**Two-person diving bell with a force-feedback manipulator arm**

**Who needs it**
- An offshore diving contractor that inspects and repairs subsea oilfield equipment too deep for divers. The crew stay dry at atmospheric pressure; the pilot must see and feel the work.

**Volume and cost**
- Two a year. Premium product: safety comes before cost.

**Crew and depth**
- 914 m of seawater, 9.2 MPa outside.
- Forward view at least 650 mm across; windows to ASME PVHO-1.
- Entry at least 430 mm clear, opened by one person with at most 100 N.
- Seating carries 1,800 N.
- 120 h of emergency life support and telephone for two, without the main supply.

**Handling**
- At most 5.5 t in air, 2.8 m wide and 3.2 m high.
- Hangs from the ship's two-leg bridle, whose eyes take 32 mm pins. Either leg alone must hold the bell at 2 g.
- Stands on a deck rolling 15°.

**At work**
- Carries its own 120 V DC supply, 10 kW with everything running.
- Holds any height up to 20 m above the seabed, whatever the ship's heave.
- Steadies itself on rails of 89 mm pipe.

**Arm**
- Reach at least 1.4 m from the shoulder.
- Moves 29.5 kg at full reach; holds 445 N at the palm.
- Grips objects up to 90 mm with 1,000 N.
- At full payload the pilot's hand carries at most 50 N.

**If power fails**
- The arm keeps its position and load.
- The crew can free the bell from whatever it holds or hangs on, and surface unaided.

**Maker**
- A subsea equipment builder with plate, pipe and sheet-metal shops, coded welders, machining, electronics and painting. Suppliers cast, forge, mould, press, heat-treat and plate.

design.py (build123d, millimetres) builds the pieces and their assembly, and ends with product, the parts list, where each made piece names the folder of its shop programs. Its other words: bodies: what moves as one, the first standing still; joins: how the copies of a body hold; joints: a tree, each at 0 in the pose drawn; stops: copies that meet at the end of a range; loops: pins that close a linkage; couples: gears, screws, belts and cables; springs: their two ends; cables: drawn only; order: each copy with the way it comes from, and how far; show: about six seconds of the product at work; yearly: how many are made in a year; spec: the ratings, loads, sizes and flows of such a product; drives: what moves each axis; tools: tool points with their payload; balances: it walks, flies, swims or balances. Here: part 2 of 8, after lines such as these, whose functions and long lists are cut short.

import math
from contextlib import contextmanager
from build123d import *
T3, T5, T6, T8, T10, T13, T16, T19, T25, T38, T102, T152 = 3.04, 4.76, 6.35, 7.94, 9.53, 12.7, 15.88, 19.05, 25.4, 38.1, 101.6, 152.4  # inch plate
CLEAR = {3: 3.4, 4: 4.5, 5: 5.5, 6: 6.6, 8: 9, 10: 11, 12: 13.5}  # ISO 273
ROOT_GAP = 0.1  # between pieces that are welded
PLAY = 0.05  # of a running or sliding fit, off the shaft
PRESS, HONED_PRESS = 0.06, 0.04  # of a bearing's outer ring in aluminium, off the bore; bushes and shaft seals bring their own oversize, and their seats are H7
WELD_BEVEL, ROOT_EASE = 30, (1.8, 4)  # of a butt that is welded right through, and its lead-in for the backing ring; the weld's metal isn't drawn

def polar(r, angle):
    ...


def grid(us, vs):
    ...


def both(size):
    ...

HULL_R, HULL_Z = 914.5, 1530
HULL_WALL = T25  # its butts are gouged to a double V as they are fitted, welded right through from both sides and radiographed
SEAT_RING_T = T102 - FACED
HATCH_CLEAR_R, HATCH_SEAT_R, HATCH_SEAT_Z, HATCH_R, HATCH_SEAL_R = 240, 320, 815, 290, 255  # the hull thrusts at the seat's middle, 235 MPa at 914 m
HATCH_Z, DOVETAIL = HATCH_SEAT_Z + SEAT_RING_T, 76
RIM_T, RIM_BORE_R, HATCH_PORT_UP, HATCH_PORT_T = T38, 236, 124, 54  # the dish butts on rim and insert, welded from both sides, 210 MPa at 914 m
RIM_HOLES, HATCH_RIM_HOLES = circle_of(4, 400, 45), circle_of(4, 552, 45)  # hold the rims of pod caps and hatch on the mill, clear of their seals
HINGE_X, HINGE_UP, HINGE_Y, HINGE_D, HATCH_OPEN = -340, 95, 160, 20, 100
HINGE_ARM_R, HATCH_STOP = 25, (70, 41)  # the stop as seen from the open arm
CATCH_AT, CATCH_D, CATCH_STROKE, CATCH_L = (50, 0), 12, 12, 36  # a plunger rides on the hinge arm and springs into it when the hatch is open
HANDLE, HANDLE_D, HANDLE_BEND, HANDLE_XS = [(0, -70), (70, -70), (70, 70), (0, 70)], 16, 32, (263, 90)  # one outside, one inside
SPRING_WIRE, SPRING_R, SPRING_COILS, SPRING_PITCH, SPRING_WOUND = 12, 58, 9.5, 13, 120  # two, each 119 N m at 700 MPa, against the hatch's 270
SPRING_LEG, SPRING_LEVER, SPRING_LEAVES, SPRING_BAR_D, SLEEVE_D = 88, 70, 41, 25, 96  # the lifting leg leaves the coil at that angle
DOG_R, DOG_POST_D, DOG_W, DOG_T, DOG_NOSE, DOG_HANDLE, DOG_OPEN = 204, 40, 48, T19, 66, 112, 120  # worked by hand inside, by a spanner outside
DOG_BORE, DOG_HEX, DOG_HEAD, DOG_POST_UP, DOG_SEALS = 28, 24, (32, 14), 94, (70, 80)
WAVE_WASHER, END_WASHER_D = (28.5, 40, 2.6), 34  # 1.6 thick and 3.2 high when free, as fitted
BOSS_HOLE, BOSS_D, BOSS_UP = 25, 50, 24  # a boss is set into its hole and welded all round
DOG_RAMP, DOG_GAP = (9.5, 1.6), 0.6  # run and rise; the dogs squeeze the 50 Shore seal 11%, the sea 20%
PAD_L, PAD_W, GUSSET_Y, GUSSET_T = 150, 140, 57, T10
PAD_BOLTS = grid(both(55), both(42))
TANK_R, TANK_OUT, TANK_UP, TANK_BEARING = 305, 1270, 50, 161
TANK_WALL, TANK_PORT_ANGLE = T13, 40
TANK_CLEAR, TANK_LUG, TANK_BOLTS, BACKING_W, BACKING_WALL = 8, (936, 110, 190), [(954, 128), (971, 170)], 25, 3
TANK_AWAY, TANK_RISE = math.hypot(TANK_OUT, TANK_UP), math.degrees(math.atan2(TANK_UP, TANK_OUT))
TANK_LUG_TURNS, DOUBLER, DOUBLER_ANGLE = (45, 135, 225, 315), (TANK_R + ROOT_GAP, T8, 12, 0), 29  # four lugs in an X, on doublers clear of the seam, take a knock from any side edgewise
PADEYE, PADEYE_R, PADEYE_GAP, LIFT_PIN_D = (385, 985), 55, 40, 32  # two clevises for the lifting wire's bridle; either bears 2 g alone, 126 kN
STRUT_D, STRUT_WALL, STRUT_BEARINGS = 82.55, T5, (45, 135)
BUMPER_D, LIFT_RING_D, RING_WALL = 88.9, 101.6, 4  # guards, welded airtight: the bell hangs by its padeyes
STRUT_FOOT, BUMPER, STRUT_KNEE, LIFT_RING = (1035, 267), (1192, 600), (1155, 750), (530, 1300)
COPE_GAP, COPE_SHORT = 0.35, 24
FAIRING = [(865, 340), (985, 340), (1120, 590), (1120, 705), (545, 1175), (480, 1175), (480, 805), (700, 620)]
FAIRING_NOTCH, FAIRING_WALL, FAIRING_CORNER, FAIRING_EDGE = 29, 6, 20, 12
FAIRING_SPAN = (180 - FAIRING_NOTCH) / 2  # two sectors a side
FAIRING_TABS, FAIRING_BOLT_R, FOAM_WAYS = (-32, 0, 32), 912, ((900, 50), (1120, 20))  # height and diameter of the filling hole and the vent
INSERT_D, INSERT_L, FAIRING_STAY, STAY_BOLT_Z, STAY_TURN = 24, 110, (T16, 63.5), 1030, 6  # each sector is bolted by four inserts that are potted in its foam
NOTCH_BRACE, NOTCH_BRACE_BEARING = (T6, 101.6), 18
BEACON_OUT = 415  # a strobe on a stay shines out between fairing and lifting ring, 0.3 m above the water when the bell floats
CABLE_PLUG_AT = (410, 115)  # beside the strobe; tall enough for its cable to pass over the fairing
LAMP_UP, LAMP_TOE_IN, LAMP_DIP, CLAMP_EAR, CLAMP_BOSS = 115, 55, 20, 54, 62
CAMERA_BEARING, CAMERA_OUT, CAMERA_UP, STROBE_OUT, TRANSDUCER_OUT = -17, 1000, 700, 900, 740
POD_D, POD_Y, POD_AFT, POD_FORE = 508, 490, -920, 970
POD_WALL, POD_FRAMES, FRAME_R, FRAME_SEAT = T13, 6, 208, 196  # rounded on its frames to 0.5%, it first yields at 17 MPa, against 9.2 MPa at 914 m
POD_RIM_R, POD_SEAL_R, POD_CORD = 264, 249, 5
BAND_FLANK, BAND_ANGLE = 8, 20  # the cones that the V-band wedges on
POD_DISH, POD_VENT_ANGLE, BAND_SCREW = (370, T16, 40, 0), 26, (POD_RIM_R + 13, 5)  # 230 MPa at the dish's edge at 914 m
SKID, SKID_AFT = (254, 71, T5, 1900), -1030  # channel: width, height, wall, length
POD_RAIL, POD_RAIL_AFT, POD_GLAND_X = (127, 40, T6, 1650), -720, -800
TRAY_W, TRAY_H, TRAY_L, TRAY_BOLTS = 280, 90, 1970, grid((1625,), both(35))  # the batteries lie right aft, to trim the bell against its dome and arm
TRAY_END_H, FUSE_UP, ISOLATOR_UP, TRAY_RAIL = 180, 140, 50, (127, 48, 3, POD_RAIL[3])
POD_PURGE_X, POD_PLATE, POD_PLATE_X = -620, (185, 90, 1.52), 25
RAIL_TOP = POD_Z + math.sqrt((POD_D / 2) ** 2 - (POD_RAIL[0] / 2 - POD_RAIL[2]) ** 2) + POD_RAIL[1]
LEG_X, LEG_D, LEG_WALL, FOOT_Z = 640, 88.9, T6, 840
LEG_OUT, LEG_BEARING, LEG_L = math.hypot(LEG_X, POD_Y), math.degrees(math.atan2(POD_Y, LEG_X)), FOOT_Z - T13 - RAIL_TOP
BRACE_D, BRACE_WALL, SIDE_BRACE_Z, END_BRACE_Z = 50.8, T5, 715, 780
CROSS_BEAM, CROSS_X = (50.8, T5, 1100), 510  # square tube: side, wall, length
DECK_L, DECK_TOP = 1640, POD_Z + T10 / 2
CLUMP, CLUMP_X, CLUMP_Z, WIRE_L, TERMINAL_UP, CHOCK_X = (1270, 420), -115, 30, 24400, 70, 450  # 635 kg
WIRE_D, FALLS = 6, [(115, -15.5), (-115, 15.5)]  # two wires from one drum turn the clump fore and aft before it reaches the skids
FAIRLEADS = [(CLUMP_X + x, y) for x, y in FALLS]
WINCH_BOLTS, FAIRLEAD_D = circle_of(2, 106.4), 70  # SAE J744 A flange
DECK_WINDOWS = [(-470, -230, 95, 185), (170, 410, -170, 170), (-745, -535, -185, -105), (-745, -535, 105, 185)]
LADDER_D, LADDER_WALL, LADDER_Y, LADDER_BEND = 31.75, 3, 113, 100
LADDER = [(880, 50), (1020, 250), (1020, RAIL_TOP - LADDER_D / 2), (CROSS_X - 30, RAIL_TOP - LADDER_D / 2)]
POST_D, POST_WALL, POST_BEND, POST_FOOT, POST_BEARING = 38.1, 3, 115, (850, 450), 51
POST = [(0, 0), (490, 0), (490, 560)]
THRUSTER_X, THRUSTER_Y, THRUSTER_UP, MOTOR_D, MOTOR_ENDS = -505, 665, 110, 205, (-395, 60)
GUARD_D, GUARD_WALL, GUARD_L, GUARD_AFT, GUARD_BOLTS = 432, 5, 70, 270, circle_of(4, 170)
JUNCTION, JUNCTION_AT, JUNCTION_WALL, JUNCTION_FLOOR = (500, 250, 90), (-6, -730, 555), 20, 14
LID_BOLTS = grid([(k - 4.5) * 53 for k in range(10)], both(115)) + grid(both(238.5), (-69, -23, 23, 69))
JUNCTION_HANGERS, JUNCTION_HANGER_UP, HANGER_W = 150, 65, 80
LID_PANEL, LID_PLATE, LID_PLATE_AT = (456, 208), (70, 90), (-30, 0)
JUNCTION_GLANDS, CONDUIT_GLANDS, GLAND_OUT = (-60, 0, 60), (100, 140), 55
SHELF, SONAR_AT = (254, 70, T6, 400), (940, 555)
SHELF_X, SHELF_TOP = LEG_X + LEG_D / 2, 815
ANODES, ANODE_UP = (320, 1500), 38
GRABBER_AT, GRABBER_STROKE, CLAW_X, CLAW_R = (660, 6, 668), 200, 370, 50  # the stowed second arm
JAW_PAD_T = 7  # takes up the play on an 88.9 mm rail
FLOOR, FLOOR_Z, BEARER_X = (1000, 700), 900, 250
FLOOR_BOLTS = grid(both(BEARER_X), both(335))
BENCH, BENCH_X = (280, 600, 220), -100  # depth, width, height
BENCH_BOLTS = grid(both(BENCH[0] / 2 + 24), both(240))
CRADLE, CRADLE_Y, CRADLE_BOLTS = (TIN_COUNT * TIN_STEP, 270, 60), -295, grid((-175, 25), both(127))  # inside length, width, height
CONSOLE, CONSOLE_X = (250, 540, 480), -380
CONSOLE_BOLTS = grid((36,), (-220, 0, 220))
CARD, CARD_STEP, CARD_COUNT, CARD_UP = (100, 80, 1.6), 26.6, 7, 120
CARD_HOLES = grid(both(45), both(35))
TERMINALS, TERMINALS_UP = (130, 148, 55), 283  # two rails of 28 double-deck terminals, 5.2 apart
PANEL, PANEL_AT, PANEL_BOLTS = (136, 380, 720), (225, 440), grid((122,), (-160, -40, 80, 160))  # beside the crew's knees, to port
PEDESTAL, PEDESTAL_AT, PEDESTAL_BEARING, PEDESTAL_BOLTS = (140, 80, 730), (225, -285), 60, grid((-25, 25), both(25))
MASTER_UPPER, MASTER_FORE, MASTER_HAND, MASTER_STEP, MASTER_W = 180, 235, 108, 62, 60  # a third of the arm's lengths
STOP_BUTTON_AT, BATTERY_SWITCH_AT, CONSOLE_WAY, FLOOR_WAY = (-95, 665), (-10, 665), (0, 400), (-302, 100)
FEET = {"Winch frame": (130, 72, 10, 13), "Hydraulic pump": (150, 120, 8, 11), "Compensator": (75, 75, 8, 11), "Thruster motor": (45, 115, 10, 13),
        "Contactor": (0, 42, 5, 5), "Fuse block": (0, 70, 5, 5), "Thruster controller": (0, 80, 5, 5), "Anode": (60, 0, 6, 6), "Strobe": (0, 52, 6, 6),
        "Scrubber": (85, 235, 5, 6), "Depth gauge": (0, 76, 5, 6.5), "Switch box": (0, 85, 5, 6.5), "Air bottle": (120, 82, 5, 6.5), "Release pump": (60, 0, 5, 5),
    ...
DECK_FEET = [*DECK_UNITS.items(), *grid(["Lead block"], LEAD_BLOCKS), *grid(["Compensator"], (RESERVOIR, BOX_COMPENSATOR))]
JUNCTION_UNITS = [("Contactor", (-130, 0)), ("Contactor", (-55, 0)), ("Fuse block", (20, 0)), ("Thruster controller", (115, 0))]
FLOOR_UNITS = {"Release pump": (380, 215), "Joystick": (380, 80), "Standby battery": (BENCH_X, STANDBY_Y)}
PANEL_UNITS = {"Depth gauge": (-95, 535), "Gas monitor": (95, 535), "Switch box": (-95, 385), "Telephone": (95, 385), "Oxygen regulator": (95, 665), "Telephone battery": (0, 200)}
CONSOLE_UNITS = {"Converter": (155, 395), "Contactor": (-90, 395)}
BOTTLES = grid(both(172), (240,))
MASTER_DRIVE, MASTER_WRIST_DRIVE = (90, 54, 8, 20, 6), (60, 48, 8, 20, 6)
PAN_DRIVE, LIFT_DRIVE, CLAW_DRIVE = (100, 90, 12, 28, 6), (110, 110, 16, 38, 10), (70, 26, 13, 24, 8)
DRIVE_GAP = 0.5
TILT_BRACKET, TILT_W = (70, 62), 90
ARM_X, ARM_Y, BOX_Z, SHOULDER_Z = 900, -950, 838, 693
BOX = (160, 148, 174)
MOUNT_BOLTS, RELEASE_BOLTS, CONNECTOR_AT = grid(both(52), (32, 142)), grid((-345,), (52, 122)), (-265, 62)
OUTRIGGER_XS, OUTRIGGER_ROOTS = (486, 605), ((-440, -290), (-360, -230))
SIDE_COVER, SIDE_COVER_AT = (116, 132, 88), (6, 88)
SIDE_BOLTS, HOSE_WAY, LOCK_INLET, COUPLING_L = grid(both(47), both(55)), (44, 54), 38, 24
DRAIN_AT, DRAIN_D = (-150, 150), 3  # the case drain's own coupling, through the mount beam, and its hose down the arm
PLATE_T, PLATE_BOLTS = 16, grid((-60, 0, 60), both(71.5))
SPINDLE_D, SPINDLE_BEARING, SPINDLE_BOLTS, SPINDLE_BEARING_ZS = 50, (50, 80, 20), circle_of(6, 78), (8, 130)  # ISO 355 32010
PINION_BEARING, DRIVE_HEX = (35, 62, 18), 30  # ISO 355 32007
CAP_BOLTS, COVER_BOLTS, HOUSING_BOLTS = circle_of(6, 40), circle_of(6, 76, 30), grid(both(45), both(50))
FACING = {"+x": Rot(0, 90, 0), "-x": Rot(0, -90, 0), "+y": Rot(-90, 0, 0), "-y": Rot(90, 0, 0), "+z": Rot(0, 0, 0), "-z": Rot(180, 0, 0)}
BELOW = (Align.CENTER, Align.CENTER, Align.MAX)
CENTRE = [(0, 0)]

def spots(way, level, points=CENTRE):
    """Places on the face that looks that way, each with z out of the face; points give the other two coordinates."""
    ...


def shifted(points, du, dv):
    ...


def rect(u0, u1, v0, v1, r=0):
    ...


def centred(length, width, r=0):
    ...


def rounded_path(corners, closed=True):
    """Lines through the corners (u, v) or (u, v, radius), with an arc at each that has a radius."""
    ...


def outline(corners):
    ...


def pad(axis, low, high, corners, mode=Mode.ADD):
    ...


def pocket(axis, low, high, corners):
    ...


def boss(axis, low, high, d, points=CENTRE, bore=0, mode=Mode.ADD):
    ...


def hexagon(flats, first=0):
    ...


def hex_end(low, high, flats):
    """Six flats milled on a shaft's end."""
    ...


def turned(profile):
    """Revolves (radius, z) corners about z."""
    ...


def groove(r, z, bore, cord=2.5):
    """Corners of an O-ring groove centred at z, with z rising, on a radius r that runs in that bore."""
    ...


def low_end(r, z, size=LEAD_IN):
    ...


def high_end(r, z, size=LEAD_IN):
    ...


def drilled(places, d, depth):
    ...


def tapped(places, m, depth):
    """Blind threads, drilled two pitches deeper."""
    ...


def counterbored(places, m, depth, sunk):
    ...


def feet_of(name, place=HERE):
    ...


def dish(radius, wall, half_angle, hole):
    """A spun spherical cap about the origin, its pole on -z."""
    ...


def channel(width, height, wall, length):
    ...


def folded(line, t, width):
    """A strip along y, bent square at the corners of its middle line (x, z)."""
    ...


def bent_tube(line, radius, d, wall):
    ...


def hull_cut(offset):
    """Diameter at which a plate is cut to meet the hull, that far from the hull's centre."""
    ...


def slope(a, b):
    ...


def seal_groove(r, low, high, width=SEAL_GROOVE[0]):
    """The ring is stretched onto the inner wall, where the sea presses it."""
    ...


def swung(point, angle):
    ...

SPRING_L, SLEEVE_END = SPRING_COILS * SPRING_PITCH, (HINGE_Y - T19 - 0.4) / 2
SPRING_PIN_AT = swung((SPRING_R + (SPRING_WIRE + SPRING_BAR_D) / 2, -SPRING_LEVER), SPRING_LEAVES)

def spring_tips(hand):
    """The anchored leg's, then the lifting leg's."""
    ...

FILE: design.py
def make_hinge_arm():
    r, sole = HINGE_ARM_R, RIM_T - HINGE_UP
    with BuildPart() as arm:
        pad("z", 0, T19, [(-r - 8, -70, 20), (50, -70), (80, sole), (124, sole), (124, -r), (130, -15), (130, r + 6, 20), (-r, r + 6, r)])
        drilled(spots("+z", T19), HINGE_D + 0.5, T19)  # loose, so that the hatch finds its seat
        drilled(spots("+z", T19, [SPRING_PIN_AT]), SPRING_BAR_D + 2 * ROOT_GAP, T19)
        drilled(spots("+z", T19, [swung(CATCH_AT, -HATCH_OPEN)]), CATCH_D + 1, T19)
    return arm.part


def make_hatch_handle():
    path = rounded_path([HANDLE[0], *[(*p, HANDLE_BEND) for p in HANDLE[1:-1]], HANDLE[-1]], closed=False)
    with BuildPart() as handle:
        with BuildSketch(Plane(path @ 0, (0, 0, 1), path % 0)):
            Circle(HANDLE_D / 2)
        sweep(path=path)
    return handle.part


HINGE_PIN_END, DOG_TOP, DOG_HEAD_R = HINGE_Y + T19 + 0.9, -SEAT_RING_T - DOG_GAP, 18
HINGE_PIN = [(0, -HINGE_PIN_END), *low_end(HINGE_D / 2, -HINGE_PIN_END, 1), *high_end(HINGE_D / 2, HINGE_PIN_END, 1), (0, HINGE_PIN_END)]
SLEEVE = [(HINGE_D / 2 + 0.25, -SLEEVE_END), *low_end(SLEEVE_D / 2, -SLEEVE_END, 2), *high_end(SLEEVE_D / 2, SLEEVE_END, 2), (HINGE_D / 2 + 0.25, SLEEVE_END)]
SPIGOT_R, DOG_POST_END, DOG_SPINDLE_R = BOSS_HOLE / 2 - ROOT_GAP, DOG_TOP + WAVE_WASHER[2], DOG_BORE / 2 - PLAY
DOG_POST = [(DOG_BORE / 2, DOG_POST_END), *low_end(DOG_POST_D / 2, DOG_POST_END), *high_end(DOG_POST_D / 2, DOG_POST_UP),
            (DOG_BORE / 2 + 0.8, DOG_POST_UP), (DOG_BORE / 2, DOG_POST_UP - 2)]
DOG_SPINDLE = [(0, DOG_TOP - DOG_T), *low_end(DOG_SPINDLE_R, DOG_TOP - DOG_T, 1), *[p for z in DOG_SEALS for p in groove(DOG_SPINDLE_R, z, DOG_BORE)], (DOG_SPINDLE_R, DOG_POST_UP),
               *low_end(DOG_HEAD_R, DOG_POST_UP), *high_end(DOG_HEAD_R, DOG_POST_UP + DOG_HEAD[1], 1), (0, DOG_POST_UP + DOG_HEAD[1])]


def make_hinge_pin():
    with BuildPart() as pin:
        turned(HINGE_PIN)
        tapped(spots("+z", HINGE_PIN_END) + spots("-z", -HINGE_PIN_END), 8, 14)
    return pin.part


def make_spring_bar():
    with BuildPart() as bar:
        boss("x", 1 - HINGE_Y, HINGE_Y - 1, SPRING_BAR_D)
    return bar.part


def make_spring_sleeve():
    with BuildPart() as sleeve:
        turned(SLEEVE)
    return sleeve.part


def make_hatch_spring():
    with BuildPart() as spring:
        boss("z", -SPRING_WIRE / 2 - 0.1, SPRING_L + SPRING_WIRE / 2 + 0.1, 2 * SPRING_R + SPRING_WIRE + 0.2, bore=2 * SPRING_R - SPRING_WIRE - 0.2)
        with Locations(*[Pos(tip) * Rot(0, 0, SPRING_LEAVES) * FACING["-y"] for tip in spring_tips(1)]):
            Cylinder(SPRING_WIRE / 2, SPRING_LEG, align=BELOW)
    return spring.part


def make_starboard_hatch_spring():
    other_hand = make_hatch_spring()
    with BuildPart() as spring:
        add(other_hand)
        mirror(about=Plane.XY, mode=Mode.REPLACE)
    return spring.part


def make_dog_post():
    with BuildPart() as post:
        turned(DOG_POST)
    return post.part


def make_dog_spindle():
    with BuildPart() as spindle:
        turned(DOG_SPINDLE)
        hex_end(DOG_TOP - DOG_T, DOG_TOP + 1, DOG_HEX)
        hex_end(DOG_POST_UP, DOG_POST_UP + DOG_HEAD[1], DOG_HEAD[0])
        tapped(spots("-z", DOG_TOP - DOG_T), 8, 18)
    return spindle.part


def make_hatch_dog():
    r, (run, rise) = DOG_W / 2, DOG_RAMP
    knee = r / math.sin(math.radians(DOG_OPEN / 2))
    with BuildPart() as dog:
        pad("z", 0, DOG_T, [(DOG_NOSE, -r, r), (DOG_NOSE, r, r), (*polar(knee, DOG_OPEN / 2), 10), *[(*swung((DOG_HANDLE, v), DOG_OPEN), r) for v in both(r)], (*polar(-knee, DOG_OPEN / 2), r)])
        pocket("x", -DOG_W, DOG_NOSE, [(-r, DOG_T - rise), (run - r, DOG_T), (-r, DOG_T)])  # the ramp draws the hatch down on its seal
        pocket("z", 0, DOG_T, hexagon(DOG_HEX + 0.2))
    return dog.part


def make_end_washer():
    with BuildPart() as washer:
        boss("z", 0, T5, END_WASHER_D, bore=CLEAR[8])
    return washer.part


def make_bolting_pad():
    with BuildPart() as plate:
        pad("z", 0, T13, centred(PAD_L, PAD_W, 6))
        drilled(spots("+z", T13, PAD_BOLTS + CENTRE), CLEAR[12], T13)  # the middle hole vents the pipe
    return plate.part


def make_tapped_pad():
    with BuildPart() as plate:
        pad("z", 0, T13, centred(PAD_L, PAD_W, 6))
        drilled(spots("+z", T13, PAD_BOLTS), 12, T13)
        drilled(spots("+z", T13), CLEAR[12], T13)
    return plate.part


def make_foot_gusset():
    sole, edge = FOOT_Z + T13 - HULL_Z, LEG_OUT + PAD_L / 2
    with BuildPart() as gusset:
        pad("z", 0, GUSSET_T, [(640, sole), (edge, sole), (edge - 10, -400), (640, -300)])
        drilled(spots("+z", GUSSET_T), hull_cut(GUSSET_Y), GUSSET_T)
    return gusset.part


def make_strut_gusset():
    top, edge = STRUT_FOOT[1] - 2 * T13, STRUT_FOOT[0] + PAD_L / 2 - 6
    with BuildPart() as gusset:
        pad("z", 0, GUSSET_T, [(800, top), (800, 60), (925, 60), (edge, top - 25), (edge, top)])
        drilled(spots("+z", GUSSET_T), hull_cut(GUSSET_Y), GUSSET_T)
    return gusset.part


TAB_ROOT = (hull_cut(FAIRING[0][1] - T10) / 2, hull_cut(FAIRING[0][1]) / 2)


def make_fairing_tab():
    with BuildPart() as tab:
        pad("z", 0, T10, rect(800, FAIRING_BOLT_R + 22, -25, 25, 12))
        Cone(*TAB_ROOT, T10, align=(Align.CENTER, Align.CENTER, Align.MIN), rotation=(0, 0, 180), mode=Mode.SUBTRACT)  # bevelled to lie on the hull
        drilled(spots("+z", T10, [(FAIRING_BOLT_R, 0)]), CLEAR[12], T10)
    return tab.part


OUTRIGGER_END = -ARM_Y - T38 / 2 - T25


def outrigger(x, root):
    low = BOX_Z - HULL_Z
    with BuildPart() as plate:
        pad("z", 0, T19, [(OUTRIGGER_END, low + 8), (OUTRIGGER_END, low + BOX[2] - 8), *[(math.sqrt(HULL_R ** 2 - x ** 2 - z ** 2) - 15, z + 15) for z in root[::-1]]])
        drilled(spots("+z", T19), hull_cut(x) - 2 * ROOT_GAP, T19)
    return plate.part


def make_aft_outrigger():
    return outrigger(OUTRIGGER_XS[0], OUTRIGGER_ROOTS[0])


def make_fore_outrigger():
    return outrigger(OUTRIGGER_XS[1], OUTRIGGER_ROOTS[1])


def make_release_plate():
    with BuildPart() as plate:
        pad("z", 0, T25, rect(OUTRIGGER_XS[0] - 12 - ARM_X, OUTRIGGER_XS[1] + T19 + 12 - ARM_X, 0, BOX[2], 6))
        drilled(spots("+z", T25, RELEASE_BOLTS), 20.24, T25)  # 51/64 in: the bolts bear in shear
    return plate.part


DOUBLER_R = sum(DOUBLER[:2])


def make_tank_saddle():
    with BuildPart() as saddle:
        pad("z", 0, T16, rect(800, TANK_AWAY - 100, *TANK_LUG[1:]))
        drilled(spots("+z", T16), hull_cut(0) - 2 * ROOT_GAP, T16)
        drilled(spots("+z", T16, [(TANK_AWAY, 0)]), 2 * (DOUBLER_R + TANK_CLEAR), T16)
        drilled(spots("+z", T16, TANK_BOLTS), 12, T16)
    return saddle.part


def make_tank_doubler():
    with BuildPart() as doubler:
        dish(*DOUBLER)
    return doubler.part


def make_tank_lug():
    with BuildPart() as lug:
        pad("z", 0, T16, rect(TANK_LUG[0], TANK_AWAY - 100, *TANK_LUG[1:], 10))
        drilled(spots("+z", T16, [(TANK_AWAY, 0)]), 2 * DOUBLER_R, T16)
        drilled(spots("+z", T16, TANK_BOLTS), CLEAR[12], T16)
    return lug.part


def make_padeye():
    (out, up), r = PADEYE, PADEYE_R
    root = math.sqrt(HATCH_SEAT_R ** 2 - (PADEYE_GAP / 2) ** 2) + ROOT_GAP
    with BuildPart() as cheek:
        pad("z", 0, T16, [(root, 750), (out + 80, 750), (out + 80, 820), (out + r, up + r, r - 5), (out - r, up + r, r - 5), (root, HATCH_Z - 5)])
        drilled(spots("+z", T16), hull_cut(PADEYE_GAP / 2), T16)
        drilled(spots("+z", T16, [PADEYE]), LIFT_PIN_D + 0.5, T16)
        drilled(feet_of("Lifting pin", Pos(*PADEYE, T16)), 8, T16)
    return cheek.part


STAY_R = math.sqrt(FAIRING[5][0] ** 2 - (FAIRING_STAY[1] / 2) ** 2) - 1 - FAIRING_STAY[0] / 2
STAY_FOOT, STAY_MITRE = hull_cut(STAY_R) / 2, math.degrees(math.asin(STAY_R / HULL_R))
STAY_L = STAY_BOLT_Z + 25 - STAY_FOOT


def make_fairing_stay():
    t, width = FAIRING_STAY
    lean = t / 2 * math.tan(math.radians(STAY_MITRE))
    with BuildPart() as stay:
        pad("z", -width / 2, width / 2, [(-lean, -t / 2), (STAY_L, -t / 2), (STAY_L, t / 2), (lean, t / 2)])
        drilled(spots("+y", t / 2, [(STAY_BOLT_Z - STAY_FOOT, 0)]), CLEAR[12], t)
    return stay.part


def make_beacon_shelf():
    with BuildPart() as shelf:
        pad("z", 0, T10, [(BEACON_OUT - 35, -65, 20), (BEACON_OUT + 30, -65, 20), *grid((STAY_R + 5,), both(FAIRING_STAY[1] / 2)), (BEACON_OUT + 30, 163, 20), (BEACON_OUT - 35, 163, 20)])
        drilled(feet_of("Strobe", Pos(BEACON_OUT, 0, T10)) + feet_of("Cable plug", Pos(*CABLE_PLUG_AT, T10)), 6, T10)
    return shelf.part


BRACE_ROOT = [hull_cut(BUMPER[1] + z) / 2 for z in both(NOTCH_BRACE[0] / 2)]


def make_notch_brace():
    t, width = NOTCH_BRACE
    with BuildPart() as flat:
        pad("z", 0, t, rect(500, BUMPER[0], -width / 2, width / 2))
        boss("z", 0, t, 2 * (BUMPER[0] - ROOT_GAP) - BUMPER_D, mode=Mode.INTERSECT)
        Cone(*BRACE_ROOT, t, align=(Align.CENTER, Align.CENTER, Align.MIN), rotation=(0, 0, 180), mode=Mode.SUBTRACT)  # bevelled to lie on the hull
    return flat.part


TANK_HALF, TANK_PORT = (TANK_R - TANK_WALL, TANK_WALL, 90, 0), Rot(0, 180 + TANK_PORT_ANGLE, 0) * Pos(0, 0, TANK_R)
POD_END, POD_VENT = (POD_D / 2 - T8, T8, 90, 0), Rot(0, 180 - POD_VENT_ANGLE, 0) * Pos(0, 0, sum(POD_DISH[:2]))


TANK_ROOT_R = TANK_R - TANK_WALL + ROOT_EASE[0]
BACKING_D = 2 * math.floor(math.sqrt((TANK_R - TANK_WALL) ** 2 - (BACKING_W / 2) ** 2))
BOSS = [(9.5, -T13), *low_end(SPIGOT_R, -T13), (SPIGOT_R, 0), *low_end(BOSS_D / 2, 0), *high_end(BOSS_D / 2, BOSS_UP, 1), (9.5, BOSS_UP)]


def tank_half():
    dish(*TANK_HALF)
    with BuildSketch(Plane.XZ) as bevel:
        run, drop = (2 * size for size in ROOT_EASE)
        add(outline(shifted([(0, 0), polar(20, -WELD_BEVEL), (20, 1), (-run, 1), (-run, -drop)], TANK_ROOT_R, 0)))
    revolve(bevel.sketch, Axis.Z, mode=Mode.SUBTRACT)


def make_upper_tank_half():
    with BuildPart() as half:
        tank_half()
    return half.part


def make_lower_tank_half():
    with BuildPart() as half:
        tank_half()
        drilled([TANK_PORT * Pos(0, 0, 1)], BOSS_HOLE, TANK_WALL + 2)
    return half.part


def make_backing_ring():
    with BuildPart() as ring:
        boss("x", -BACKING_W / 2, BACKING_W / 2, BACKING_D, bore=BACKING_D - 2 * BACKING_WALL)
    return ring.part


def make_boss():
    """Gives a fitting's seal a flat face on a round shell."""
    with BuildPart() as seat:
        turned(BOSS)
        tapped(spots("+z", BOSS_UP), 25, 15)
    return seat.part


def drive_bolts(drive):
    return [(0, v) for v in both(drive[3])]


def make_camera_shelf():
    with BuildPart() as shelf:
        pad("z", 0, T13, rect(500, CAMERA_OUT + 55, -65, 65, 40))
        drilled(spots("+z", T13), hull_cut(CAMERA_UP), T13)
        drilled(spots("+z", T13, shifted(drive_bolts(PAN_DRIVE), CAMERA_OUT, 0)), CLEAR[6], T13)
        drilled(feet_of("Strobe", Pos(STROBE_OUT, 0, T13)) + feet_of("Telephone transducer", Pos(TRANSDUCER_OUT, 0, T13)), 6, T13)
    return shelf.part


TILT_LINE = [(-30, T6 / 2), (TILT_BRACKET[0] - T6 / 2, T6 / 2), (TILT_BRACKET[0] - T6 / 2, -TILT_BRACKET[1])]


def make_tilt_bracket():
    with BuildPart() as bracket:
        folded(TILT_LINE, T6, TILT_W)
        drilled(spots("+z", T6, drive_bolts(PAN_DRIVE)), CLEAR[6], T6)
        drilled(spots("+x", TILT_BRACKET[0], grid(both(PAN_DRIVE[3]), (-TILT_BRACKET[1] / 2,))), CLEAR[6], T6)
    return bracket.part


# ================================================================ fairing and guard cage
def fairing_body(inset=0):
    """A sector of the fairing as a solid, centred on x; inset gives the room inside its wall."""
    half = FAIRING_SPAN / 2 - 0.05
    with BuildPart() as body:
        with BuildSketch(Plane.XZ.rotated((0, 0, -half - 2))):
            add(outline([(*p, FAIRING_CORNER) for p in FAIRING]))
            if inset:
                offset(amount=-inset)
        revolve(axis=Axis.Z, revolution_arc=FAIRING_SPAN + 4)
        for s in (1, -1):
            split(bisect_by=Plane((0, 0, 0), z_dir=(*polar(1, s * (half - 90)), 0)).offset(inset))
        fillet([e for f in body.faces().filter_by(GeomType.PLANE) if abs(f.normal_at().Z) < 0.1 for e in f.edges()], FAIRING_EDGE - 0.78 * inset)
    return body.part


FAIRING_HOLES, FOAM_HOLES = [polar(FAIRING_BOLT_R, a) for a in FAIRING_TABS], [(spots("-x", FAIRING[5][0] - 2, [(0, z)])[0], d) for z, d in FOAM_WAYS]
FAIRING_INSERTS = spots("-z", FAIRING[0][1], FAIRING_HOLES) + [Rot(0, 0, STAY_TURN) * spots("-x", STAY_R + FAIRING_STAY[0] / 2, [(0, STAY_BOLT_Z)])[0]]
INSERT = [(0, -INSERT_L), *low_end(INSERT_D / 2, -INSERT_L, 1), *[p for z in (-98, -84, -70) for p in groove(INSERT_D / 2, z, INSERT_D - 2)], *high_end(INSERT_D / 2, 0), (0, 0)]


def make_fairing():
    skin, room = fairing_body(), fairing_body(FAIRING_WALL)
    with BuildPart() as fairing:
        add(skin)
        add(room, mode=Mode.SUBTRACT)
        drilled(FAIRING_INSERTS, INSERT_D + 0.5, FAIRING_WALL + 4)
        for place, d in FOAM_HOLES:
            drilled([place], d, FAIRING_WALL + 4)
    return fairing.part


def make_buoyancy_foam():
    room = fairing_body(FAIRING_WALL + 1.2)
    with BuildPart() as foam:
        add(room)
        drilled(FAIRING_INSERTS, INSERT_D + 2 * PLAY, INSERT_L)
    return foam.part


def make_fairing_insert():  # the foam keys into its grooves
    with BuildPart() as insert:
        turned(INSERT)
        tapped(spots("+z", 0), 12, 24)
    return insert.part


def half_ring(radius, d):
    with BuildPart() as ring:
        with BuildSketch(Plane.XZ):
            with Locations((radius, 0)):
                Circle(d / 2)
                Circle(d / 2 - RING_WALL, mode=Mode.SUBTRACT)
        revolve(axis=Axis.Z, revolution_arc=180)
    return ring.part


def make_bumper_half():
    return half_ring(BUMPER[0], BUMPER_D)


def make_lifting_ring_half():
    return half_ring(LIFT_RING[0], LIFT_RING_D)


KNEE_MITRE = (slope(STRUT_KNEE, LIFT_RING) - slope(BUMPER, STRUT_KNEE)) / 2
LOWER_STRUT = (math.dist(STRUT_FOOT, BUMPER), slope(STRUT_FOOT, BUMPER) - 90, BUMPER_D)  # length, mitre, the ring that it is coped to
KNEE_STRUT = (math.dist(STRUT_KNEE, BUMPER), -KNEE_MITRE, BUMPER_D)
UPPER_STRUT = (math.dist(STRUT_KNEE, LIFT_RING), KNEE_MITRE, LIFT_RING_D - 2 * COPE_GAP + ROOT_GAP)


def strut(length, mitre, ring_d):
    lean = STRUT_D * math.tan(math.radians(mitre))
    with BuildPart() as tube:
        boss("x", -STRUT_D, length - COPE_SHORT, STRUT_D, bore=STRUT_D - 2 * STRUT_WALL)
        pocket("z", -STRUT_D, STRUT_D, [(-lean, -STRUT_D), (lean, STRUT_D), (-2 * STRUT_D, STRUT_D), (-2 * STRUT_D, -STRUT_D)])
        drilled(spots("+z", STRUT_D, [(length, 0)]), ring_d + 2 * COPE_GAP, 2 * STRUT_D)
    return tube.part


def make_lower_strut():
    return strut(*LOWER_STRUT)


def make_knee_strut():
    return strut(*KNEE_STRUT)


def make_upper_strut():
    return strut(*UPPER_STRUT)


def make_lamp_clamp():
    with BuildPart() as half:
        pad("z", -28, 28, [(1, -64), (15, -64), (15, -46, 7), (40, -40, 10), (CLAMP_BOSS, -14), (CLAMP_BOSS, 14), (40, 40, 10), (15, 46, 7), (15, 64), (1, 64)])
        drilled(spots("+z", 28), STRUT_D, 56)
        drilled(spots("+x", 15, grid((CLAMP_EAR + 3,), both(16))), CLEAR[6], 14)
        drilled(spots("+x", 15, grid((-CLAMP_EAR - 3,), both(16))), 6, 14)
        tapped(spots("+x", CLAMP_BOSS), 10, 13)
    return half.part


# ================================================================ base
POD_BOSSES = spots("+z", POD_D / 2, [(POD_GLAND_X, 0)]) + spots("-y", -POD_D / 2, [(POD_PURGE_X, 0)])  # one for the cable, one to purge by
POD_FRAME_XS = [POD_AFT + (k + 1) * (POD_FORE - POD_AFT) / (POD_FRAMES + 1) for k in range(POD_FRAMES)]
BAND_DROP = BAND_FLANK * math.tan(math.radians(BAND_ANGLE))


def make_pod_shell():
    with BuildPart() as shell:
        boss("x", POD_AFT, POD_FORE, POD_D, bore=POD_D - 2 * POD_WALL)
        drilled(POD_BOSSES, BOSS_HOLE, 2 * POD_WALL)
    return shell.part


def make_pod_frame():
    with BuildPart() as frame:
        boss("z", 0, T16, POD_D - 2 * (POD_WALL + ROOT_GAP), bore=2 * FRAME_R)
        pad("z", 0, T16, rect(-80, 80, -FRAME_R - 5, -FRAME_SEAT))  # the tray's rail stands on this flat
    return frame.part


POD_PLATE_ARC = math.degrees(POD_PLATE[1] / (POD_D / 2))


def make_pod_plate():
    length, _, t = POD_PLATE
    with BuildPart() as plate:
        with BuildSketch(Plane.YZ) as section:
            add(outline(rect(-length / 2, length / 2, POD_D / 2, POD_D / 2 + t)))
        revolve(section.sketch, Axis.Y, POD_PLATE_ARC)
    return plate.part


def make_pod_end():
    with BuildPart() as end:
        dish(*POD_END)
    return end.part


def make_pod_flange():
    with BuildPart() as flange:
        turned([(POD_D / 2 + ROOT_GAP, 0), (POD_RIM_R - BAND_FLANK, 0), (POD_RIM_R, BAND_DROP), (POD_RIM_R, T10), (POD_D / 2 + ROOT_GAP, T10)])
    return flange.part


def make_pod_cap_rim():
    with BuildPart() as rim:
        turned([(170, 0), (POD_RIM_R, 0), (POD_RIM_R, T19 - BAND_DROP), (POD_RIM_R - BAND_FLANK, T19), (170, T19)])
        seal_groove(POD_SEAL_R, 0, 0.8 * POD_CORD, T6)
        drilled(spots("+z", T19, RIM_HOLES), CLEAR[6], T19)
    return rim.part


def make_pod_cap_dish():
    with BuildPart() as cap:
        dish(*POD_DISH)
        drilled([POD_VENT * Pos(0, 0, 1)], 8, POD_DISH[1] + 2)
    return cap.part


def anode_places(side):
    return spots("+y" if side > 0 else "-y", side * SKID[0] / 2, grid(ANODES, (ANODE_UP,)))


def make_skid():
    with BuildPart() as skid:
        channel(*SKID)
        drilled([foot for side in (1, -1) for place in anode_places(side) for foot in feet_of("Anode", place)], 6, SKID[2])
    return skid.part


def make_lashing_eye():
    with BuildPart() as eye:
        pad("z", 0, T16, [(0, -70), (60, -28, 25), (60, 28, 25), (0, 70)])
        drilled(spots("+z", T16, [(33, 0)]), 22, T16)
    return eye.part


def make_pod_rail():
    with BuildPart() as rail:
        channel(*POD_RAIL)
    return rail.part


def make_tray_rail():
    with BuildPart() as rail:
        channel(*TRAY_RAIL)
        drilled(spots("-z", 0, TRAY_BOLTS), 6, TRAY_RAIL[2])
    return rail.part


TRAY_LINE = [(-TRAY_W / 2, TRAY_H), (-TRAY_W / 2, T3 / 2), (TRAY_W / 2, T3 / 2), (TRAY_W / 2, TRAY_H)]


def make_battery_tray():
    with BuildPart() as tray:
        folded(TRAY_LINE, T3, TRAY_L)
        drilled(spots("+z", T3, [(v, u - POD_RAIL[3] + TRAY_L / 2) for u, v in TRAY_BOLTS]), CLEAR[6], T3)
    return tray.part


def make_tray_end():
    with BuildPart() as end:
        pad("z", 0, T6, rect(*both((TRAY_W - T3) / 2 - 0.5), 0, TRAY_END_H, 8))
        drilled(feet_of("Battery fuse", Pos(0, FUSE_UP, T6)) + feet_of("Pod contactor", Pos(0, ISOLATOR_UP, T6)), 5, T6)
    return end.part


def make_leg():
    with BuildPart() as leg:
        boss("x", 0, LEG_L, LEG_D, bore=LEG_D - 2 * LEG_WALL)
    return leg.part


SIDE_BRACE, END_BRACE = (LEG_X, BRACE_D, BRACE_WALL, LEG_D), (POD_Y, BRACE_D, BRACE_WALL, LEG_D)  # half span, tube, wall, the pipes at its ends
RUNG = (LADDER_Y, 25.4, LADDER_WALL, LADDER_D)


def brace_end(half, d, wall, pipe):
    return half - round(math.sqrt(pipe ** 2 - d ** 2) / 2 + 1)


def brace(half, d, wall, pipe):
    end = brace_end(half, d, wall, pipe)
    with BuildPart() as tube:
        boss("x", -end, end, d, bore=d - 2 * wall)
        drilled(spots("+z", d, grid(both(half), (0,))), pipe + 2 * ROOT_GAP, 2 * d)
    return tube.part


def make_side_brace():
    return brace(*SIDE_BRACE)


def make_end_brace():
    return brace(*END_BRACE)


def make_rung():
    return brace(*RUNG)


def make_cross_beam():
    side, wall, length = CROSS_BEAM
    with BuildPart() as beam:
        pad("x", -length / 2, length / 2, centred(side, side))
        pocket("x", -length / 2, length / 2, centred(side - 2 * wall, side - 2 * wall))
    return beam.part

def make_deck():
    with BuildPart() as deck:
        pad("z", 0, T10, centred(DECK_L, 2 * POD_Y - POD_D - 2 * ROOT_GAP, 10))
        drilled(spots("+z", T10, FAIRLEADS), FAIRLEAD_D + 2, T10)
        for window in DECK_WINDOWS:
            pocket("z", 0, T10, rect(*window, 30))
        for name, at in DECK_FEET:
            drilled(feet_of(name, Pos(*at, T10)), FEET[name][2], T10)
    return deck.part


def make_clump_weight():
    with BuildPart() as clump:
        pad("z", 0, T152, centred(*CLUMP, 60))
        tapped(spots("+z", T152, FALLS), 12, 34)
    return clump.part


def make_clump_chock():
    """The winch draws the clump up between its flared horns and against it"""
    side, seat, top = CLUMP[1] / 2 + 3, CLUMP_Z + T152 + ROOT_GAP, DECK_TOP - T10
    half = [(side, seat), (side + 42, seat - 58), (side + 62, seat - 58), (side + 30, seat + 10), (side + 15, top)]
    with BuildPart() as chock:
        pad("z", 0, T13, half + [(-y, z) for y, z in half[::-1]])
        pocket("z", 0, T13, rect(40 - side, side - 40, seat + 25, top - 20, 20))
    return chock.part


def make_bow_guard():
    with BuildPart() as guard:
        bent_tube(LADDER, LADDER_BEND, LADDER_D, LADDER_WALL)
    return guard.part


def make_compass_post():
    with BuildPart() as post:
        bent_tube(POST, POST_BEND, POST_D, POST_WALL)
    return post.part


def make_sonar_shelf():
    with BuildPart() as shelf:
        channel(*SHELF)
        drilled(spots("-z", 0, shifted(drive_bolts(LIFT_DRIVE), SONAR_AT[0] - SHELF_X - T13, POD_Y - SONAR_AT[1])), CLEAR[10], SHELF[2])
    return shelf.part


def make_shelf_plate():
    with BuildPart() as plate:
        pad("z", 0, T13, [(-40, -200, 10), (40, -200, 10), (SHELF[0] / 2, -SHELF[1] - 10), (SHELF[0] / 2, 0), (-SHELF[0] / 2, 0), (-SHELF[0] / 2, -SHELF[1] - 10)])
    return plate.part


def make_thruster_bed():
    with BuildPart() as bed:
        pad("z", 0, T13, rect(-70, 70, -135, 215, 10))
        drilled(feet_of("Thruster motor", Pos(0, 0, T13)), 10, T13)
    return bed.part


def make_guard_ring():
    with BuildPart() as ring:
        boss("x", 0, GUARD_L, GUARD_D, bore=GUARD_D - 2 * GUARD_WALL)
    return ring.part


def make_guard_flange():
    with BuildPart() as flange:
        boss("z", 0, T10, MOTOR_D - 10, bore=124)
        drilled(spots("+z", T10, GUARD_BOLTS), CLEAR[8], T10)
    return flange.part


def make_guard_stay():
    ring, front = GUARD_D / 2 - GUARD_WALL - ROOT_GAP, GUARD_AFT - GUARD_L / 2
    with BuildPart() as stay:
        pad("z", 0, T10, [(66, T10), (90, T10), (72, front - 32, 15), (ring, front - 12), (ring, front + 12), (50, front - 10, 15)])
    return stay.part


JUNCTION_OIL = spots("-z", 0, [(-20, 85)])  # from its own compensator
JUNCTION_PLUGS = [spots(way, s * JUNCTION[1] / 2, [(-205, 26)])[0] for way, s in (("-y", -1), ("+y", 1))]  # it is filled from below and bled above
JUNCTION_WAYS = ([place for way, s in (("+x", 1), ("-x", -1)) for place in spots(way, s * JUNCTION[0] / 2, grid(JUNCTION_GLANDS, (GLAND_OUT,)))]
                 + spots("-y", -JUNCTION[1] / 2, grid(CONDUIT_GLANDS, (GLAND_OUT,))))


def make_junction_box():
    length, height, depth = JUNCTION
    with BuildPart() as box:
        pad("z", 0, depth, centred(length, height, 6))
        pocket("z", JUNCTION_FLOOR, depth, centred(length - 2 * JUNCTION_WALL - 3, height - 2 * JUNCTION_WALL, 12))
        tapped(spots("+z", depth, LID_BOLTS), 6, 13)
        for name, at in JUNCTION_UNITS:
            tapped(feet_of(name, Pos(*at, JUNCTION_FLOOR)), 5, 9)
        tapped(spots("-z", 0, grid([s * JUNCTION_HANGERS + u for s in (1, -1) for u in both(16)], (RAIL_TOP + JUNCTION_HANGER_UP - JUNCTION_AT[2],))), 6, 9)
        drilled(JUNCTION_WAYS, 25, JUNCTION_WALL + 2)
        drilled(JUNCTION_OIL, 12, JUNCTION_FLOOR)
        drilled(JUNCTION_PLUGS, 8, JUNCTION_WALL)
    return box.part


def make_junction_lid():
    with BuildPart() as lid:
        pad("z", 0, T6, centred(*JUNCTION[:2], 6))
        drilled(spots("+z", T6, LID_BOLTS), CLEAR[6], T6)
    return lid.part


def make_lid_panel():
    with BuildPart() as panel:
        pad("z", 0, T3, centred(*LID_PANEL, 6))
    return panel.part


def make_lid_plate():
    with BuildPart() as plate:
        pad("z", 0, POD_PLATE[2], centred(*LID_PLATE, 4))
    return plate.part


def make_junction_gasket():
    with BuildPart() as gasket:
        pad("z", 0, 2, centred(*JUNCTION[:2], 6))
        pocket("z", 0, 2, centred(JUNCTION[0] - 2 * JUNCTION_WALL - 3, JUNCTION[1] - 2 * JUNCTION_WALL, 12))
        drilled(spots("+z", 2, LID_BOLTS), CLEAR[6], 2)
    return gasket.part


HANGER_LINE = [(POD_Y + JUNCTION_AT[1] - 40, T10 / 2), (-T10 / 2, T10 / 2), (-T10 / 2, JUNCTION_HANGER_UP + 22)]


def make_junction_hanger():
    with BuildPart() as hanger:
        folded(HANGER_LINE, T10, HANGER_W)
        drilled(spots("+x", 0, grid(both(16), (JUNCTION_HANGER_UP,))), CLEAR[6], T10)
    return hanger.part


def make_grabber_bracket():
    root, sole = CROSS_X + CROSS_BEAM[0] / 2 - GRABBER_AT[0], RAIL_TOP + CROSS_BEAM[0] - GRABBER_AT[2]
    with BuildPart() as plate:
        pad("z", 0, T13, [(root - CROSS_BEAM[0], sole), (root + 10, sole), (root + 40, -55), (45, -55, 20), (45, 55, 20), (root, 55), (root - CROSS_BEAM[0], 10)])
        drilled(spots("+z", T13, drive_bolts(LIFT_DRIVE)), CLEAR[10], T13)
    return plate.part


CLAW_CENTRE, PADDLE_BOLTS = (92, 0), grid((-55,), both(13))


def claw_jaw():
    """A hub and half a ring."""
    with BuildSketch() as jaw:
        with Locations(CLAW_CENTRE):
            Circle(CLAW_R + 24)
        add(outline(rect(0, 200, -100, 0)), mode=Mode.SUBTRACT)
        Circle(36)
        with Locations(CLAW_CENTRE):
            Circle(CLAW_R, mode=Mode.SUBTRACT)
    extrude(jaw.sketch, T13)


def make_fixed_jaw():
    with BuildPart() as jaw:
        claw_jaw()
        pad("z", 0, T13, rect(-68, 0, -25, 25, 4))
        drilled(spots("+z", T13, drive_bolts(CLAW_DRIVE)), CLEAR[8], T13)
        drilled(spots("+z", T13, PADDLE_BOLTS), 10, T13)
    return jaw.part


def make_jaw_pad():
    """Cut from sheet and bonded into the jaw's bore, just inside its edges."""
    with BuildPart() as lining:
        boss("z", 1, T13 - 1, 2 * (CLAW_R - PLAY), [CLAW_CENTRE], 2 * (CLAW_R - JAW_PAD_T))
        pocket("z", 0, T13, rect(0, 200, -100, 1))
    return lining.part


def make_moving_jaw():
    with BuildPart() as jaw:
        claw_jaw()
        drilled(spots("+z", T13, drive_bolts(CLAW_DRIVE)), CLEAR[8], T13)
    return jaw.part


# ================================================================ cabin
def make_floor_bearer():
    top = FLOOR_Z - T8 - HULL_Z
    with BuildPart() as bearer:
        pad("z", 0, T13, rect(-HULL_R, HULL_R, top - 70, top))
        boss("z", 0, T13, 2 * math.sqrt((HULL_R - HULL_WALL - ROOT_GAP) ** 2 - (BEARER_X + T13 / 2) ** 2), mode=Mode.INTERSECT)
        tapped(spots("+y", top, grid(both(FLOOR_BOLTS[1][1]), (T13 / 2,))), 6, 13)
    return bearer.part


PEDESTAL_PLACE, PANEL_PLACE = Pos(*PEDESTAL_AT) * Rot(0, 0, PEDESTAL_BEARING), Pos(*PANEL_AT) * Rot(0, 0, -90)
CRADLE_PLACE = Pos(BENCH_X, CRADLE_Y) * Rot(0, 0, -90)  # its x points outboard


def make_cabin_floor():
    with BuildPart() as floor:
        pad("z", 0, T8, centred(*FLOOR, 40))
        drilled(spots("+z", T8, FLOOR_BOLTS), CLEAR[6], T8)
        drilled(spots("+z", T8, shifted(BENCH_BOLTS, BENCH_X, 0) + shifted(CONSOLE_BOLTS, CONSOLE_X, 0)), 6, T8)
        drilled([place * spot for place, bolts in ((PEDESTAL_PLACE, PEDESTAL_BOLTS), (PANEL_PLACE, PANEL_BOLTS)) for spot in spots("+z", T8, bolts)], 6, T8)
        drilled([foot for name, at in FLOOR_UNITS.items() for foot in feet_of(name, Pos(*at, T8))], 5, T8)
        drilled([CRADLE_PLACE * spot for spot in spots("+z", T8, CRADLE_BOLTS)], 5, T8)
        drilled(spots("+z", T8, [FLOOR_WAY]), 70, T8)
    return floor.part


BENCH_LINE = [(-BENCH[0] / 2 - 40, T3 / 2), (-BENCH[0] / 2, T3 / 2), (-BENCH[0] / 2, BENCH[2] - T3 / 2), (BENCH[0] / 2, BENCH[2] - T3 / 2), (BENCH[0] / 2, T3 / 2), (BENCH[0] / 2 + 40, T3 / 2)]
CRADLE_LINE = [(-(CRADLE[0] + T3) / 2, CRADLE[2]), (-(CRADLE[0] + T3) / 2, T3 / 2), ((CRADLE[0] + T3) / 2, T3 / 2), ((CRADLE[0] + T3) / 2, CRADLE[2])]
CONSOLE_LINE = [(55, T6 / 2), (-T6 / 2, T6 / 2), (-T6 / 2, CONSOLE[2] - T6 / 2), (-CONSOLE[0], CONSOLE[2] - T6 / 2)]
PANEL_LINE = [(PANEL[0], T8 / 2), (-T8 / 2, T8 / 2), (-T8 / 2, PANEL[2])]
PEDESTAL_LINE = [(45, T13 / 2), (-PEDESTAL[0], T13 / 2), (-PEDESTAL[0], PEDESTAL[2] - T13 / 2), (45, PEDESTAL[2] - T13 / 2)]
SCRUBBER_AT = Pos(-CONSOLE[0] / 2 - 10, 0, CONSOLE[2])
CARDS_AT = Pos(-T6, 0, CARD_UP) * FACING["-x"]


def make_bench():
    with BuildPart() as bench:
        folded(BENCH_LINE, T3, BENCH[1])
        drilled(spots("+z", T3, BENCH_BOLTS), CLEAR[6], T3)
    return bench.part


def make_cushion():
    with BuildPart() as cushion:
        pad("z", 0, 25, centred(BENCH[0] - 20, BENCH[1] / 2 - 20, 30))
    return cushion.part


def make_tin_cradle():
    with BuildPart() as cradle:
        folded(CRADLE_LINE, T3, CRADLE[1])
        drilled(spots("+z", T3, CRADLE_BOLTS), CLEAR[5], T3)
    return cradle.part


def console_units():
    return ([(name, spots("+x", 0, [at])[0]) for name, at in CONSOLE_UNITS.items()] + [("Air bottle", place) for place in spots("-x", -T6, BOTTLES)]
            + [("Terminal block", spots("-x", -T6, [(0, TERMINALS_UP)])[0])])


def make_console():
    with BuildPart() as console:
        folded(CONSOLE_LINE, T6, CONSOLE[1])
        drilled(spots("+z", T6, CONSOLE_BOLTS), CLEAR[6], T6)
        drilled([foot for name, place in console_units() + [("Scrubber", SCRUBBER_AT)] for foot in feet_of(name, place)], 5, T6)
        drilled([CARDS_AT * Pos(*p) for p in CARD_HOLES], 3, T6)
        drilled(spots("+x", 0, [CONSOLE_WAY]), 25, T6)
    return console.part


def panel_units():
    return [(name, spots("+x", 0, [at])[0]) for name, at in PANEL_UNITS.items()]


def make_instrument_panel():
    with BuildPart() as panel:
        folded(PANEL_LINE, T8, PANEL[1])
        drilled(spots("+z", T8, PANEL_BOLTS), CLEAR[6], T8)
        drilled([PANEL_PLACE.inverse() * Pos(*FLOOR_BOLTS[-1], T8)], CLEAR[12], T8)  # over the head of a floor screw
        drilled([foot for name, place in panel_units() for foot in feet_of(name, place)], 5, T8)
        drilled(spots("+x", 0, [STOP_BUTTON_AT, BATTERY_SWITCH_AT]), 22.5, T8)  # IEC 60947-5-1 button
    return panel.part


def make_master_pedestal():
    with BuildPart() as pedestal:
        folded(PEDESTAL_LINE, T13, PEDESTAL[1])
        drilled(spots("+z", T13, PEDESTAL_BOLTS) + spots("+z", PEDESTAL[2], drive_bolts(MASTER_DRIVE)), CLEAR[6], T13)
    return pedestal.part


def drive_length(drive):
    return drive[1] + DRIVE_GAP + drive[2]


# Bent links, from the drive that each is screwed to: out to its second leg's inner face, and along that leg to the next drive
MASTER_KNUCKLE, MASTER_ELBOW = (drive_length(MASTER_DRIVE) / 2, MASTER_STEP), (MASTER_STEP - T6, -drive_length(MASTER_DRIVE) / 2)
MASTER_FOREARM = (MASTER_STEP + drive_length(MASTER_WRIST_DRIVE), MASTER_FORE - MASTER_STEP - drive_length(MASTER_WRIST_DRIVE))


def master_line(out, up):
    return [(-15, T6 / 2), (out + T6 / 2, T6 / 2), (out + T6 / 2, up + math.copysign(15, up))]


def master_bracket(out, up):
    with BuildPart() as bracket:
        folded(master_line(out, up), T6, MASTER_W)
        drilled(spots("+z", T6, drive_bolts(MASTER_DRIVE)), CLEAR[6], T6)
        drilled(spots("+x", out + T6, grid(both(MASTER_DRIVE[3]), (up,))), CLEAR[6], T6)
    return bracket.part


def make_master_knuckle():
    return master_bracket(*MASTER_KNUCKLE)


def make_master_elbow():
    return master_bracket(*MASTER_ELBOW)


def make_master_forearm():
    return master_bracket(*MASTER_FOREARM)


def make_master_upper_arm():
    with BuildPart() as bar:
        pad("z", 0, T6, rect(-20, MASTER_UPPER + 20, *both(MASTER_W / 2), 12))
        drilled(spots("+z", T6, grid((0, MASTER_UPPER), both(MASTER_DRIVE[3]))), CLEAR[6], T6)
    return bar.part


def make_servo_card():
    with BuildPart() as card:
        pad("z", 0, CARD[2], centred(*CARD[:2]))
        drilled(spots("+z", CARD[2], CARD_HOLES), 3.2, CARD[2])
    return card.part


# ================================================================ main arm: mount and azimuth
def make_mount_beam():
    front = -BOX[0] / 2 - T19
    with BuildPart() as beam:
        pad("z", 0, T38, [(front, 6), (front, BOX[2] + 6), (-325, BOX[2] + 6), (-420, BOX[2] / 2, 20), (-325, 6)])
        drilled(spots("+z", T38, RELEASE_BOLTS), 20, T38)
        drilled(spots("+z", T38, [DRAIN_AT]), 12, T38)
        tapped(feet_of("Arm connector", Pos(*CONNECTOR_AT, T38)), 5, 10)
    return beam.part


def make_mount_flange():
    with BuildPart() as flange:
        pad("z", 0, T19, rect(-BOX[1] / 2, BOX[1] / 2, 0, BOX[2] + 14, 6))
        drilled(spots("+z", T19, MOUNT_BOLTS), CLEAR[12], T19)
    return flange.part


def box_sides():
    return [spots(way, level, [SIDE_COVER_AT])[0] for way, level in (("-y", -BOX[1] / 2), ("+y", BOX[1] / 2))]


def make_shoulder_box():
    length, width, height = BOX
    with BuildPart() as box:
        pad("z", 0, height, centred(length, width, 4))
        drilled(spots("+z", height), SPINDLE_BEARING[1] - 8, height)
        drilled(spots("-z", 0), SPINDLE_BEARING[1] - PRESS, SPINDLE_BEARING_ZS[0] + SPINDLE_BEARING[2])
        drilled(spots("+z", height), SPINDLE_BEARING[1] - PRESS, height - SPINDLE_BEARING_ZS[1])
        tapped(spots("+z", height, [(v, u) for u, v in PLATE_BOLTS]), 8, 17)
        tapped(spots("-x", -length / 2, MOUNT_BOLTS), 12, 24)
        for side in box_sides():
            tapped([side * Pos(*p) for p in SIDE_BOLTS], 6, 11)
            tapped(feet_of("Lock valve", side), 5, 10)
    return box.part


def make_side_cover():
    length, height, depth = SIDE_COVER
    u, v = length / 2 - 4, height / 2 - 4
    pu, pv = SIDE_BOLTS[-1][0] - 9, SIDE_BOLTS[-1][1] - 9
    quarter = [(u, pv, 10), (pu, pv, 6), (pu, v, 10)]
    with BuildPart() as cover:
        pad("z", 0, depth, centred(length, height, 4))
        pocket("z", 0, depth - 4, [(su * a, sv * b, r) for su, sv in ((1, 1), (-1, 1), (-1, -1), (1, -1)) for a, b, r in quarter[::su * sv]])
        counterbored(spots("+z", depth, SIDE_BOLTS), 6, depth, depth - 41)
        pocket("x", -length / 2, -u, rect(*both(HOSE_WAY[0] / 2), -20, HOSE_WAY[1], 12))  # open, so that the cover lifts off its hoses
    return cover.part


SPINDLE_SEAT = SPINDLE_D / 2 + 0.01  # m5
SPINDLE = [(18, -15), *low_end(50, -15), *high_end(50, -1), (30, -1), *high_end(30, 8), (SPINDLE_SEAT, 8), (SPINDLE_SEAT, 146), (23.8, 146), (23.8, 149.15), (25, 149.15),
           *high_end(25, 172, 1.2), (14.75, 172), (14.75, 150), (18, 150)]


def make_azimuth_spindle():
    with BuildPart() as spindle:
        turned(SPINDLE)
        pocket("z", 150, 172, hexagon(DRIVE_HEX, 30))
        drilled(spots("-z", -15, SPINDLE_BOLTS), 10, 14)
    return spindle.part


def actuator_seat():
    """What a plate needs to carry a rack actuator on its top face."""
    drilled(spots("+z", PLATE_T), PINION_BEARING[0] + 0.1, PLATE_T)
    drilled(spots("+z", PLATE_T), 50, 1)
    counterbored(spots("-z", 0, HOUSING_BOLTS), 10, PLATE_T, 10.5)


def make_azimuth_plate():
    with BuildPart() as plate:
        pad("z", 0, PLATE_T, centred(BOX[1], BOX[0], 4))
        actuator_seat()
        counterbored(spots("+z", PLATE_T, PLATE_BOLTS), 8, PLATE_T, 6)
        drilled(spots("+z", PLATE_T, [(21.5, 0)]), CLEAR[3], PLATE_T)  # oil at sea pressure for the shoulder box
    return plate.part
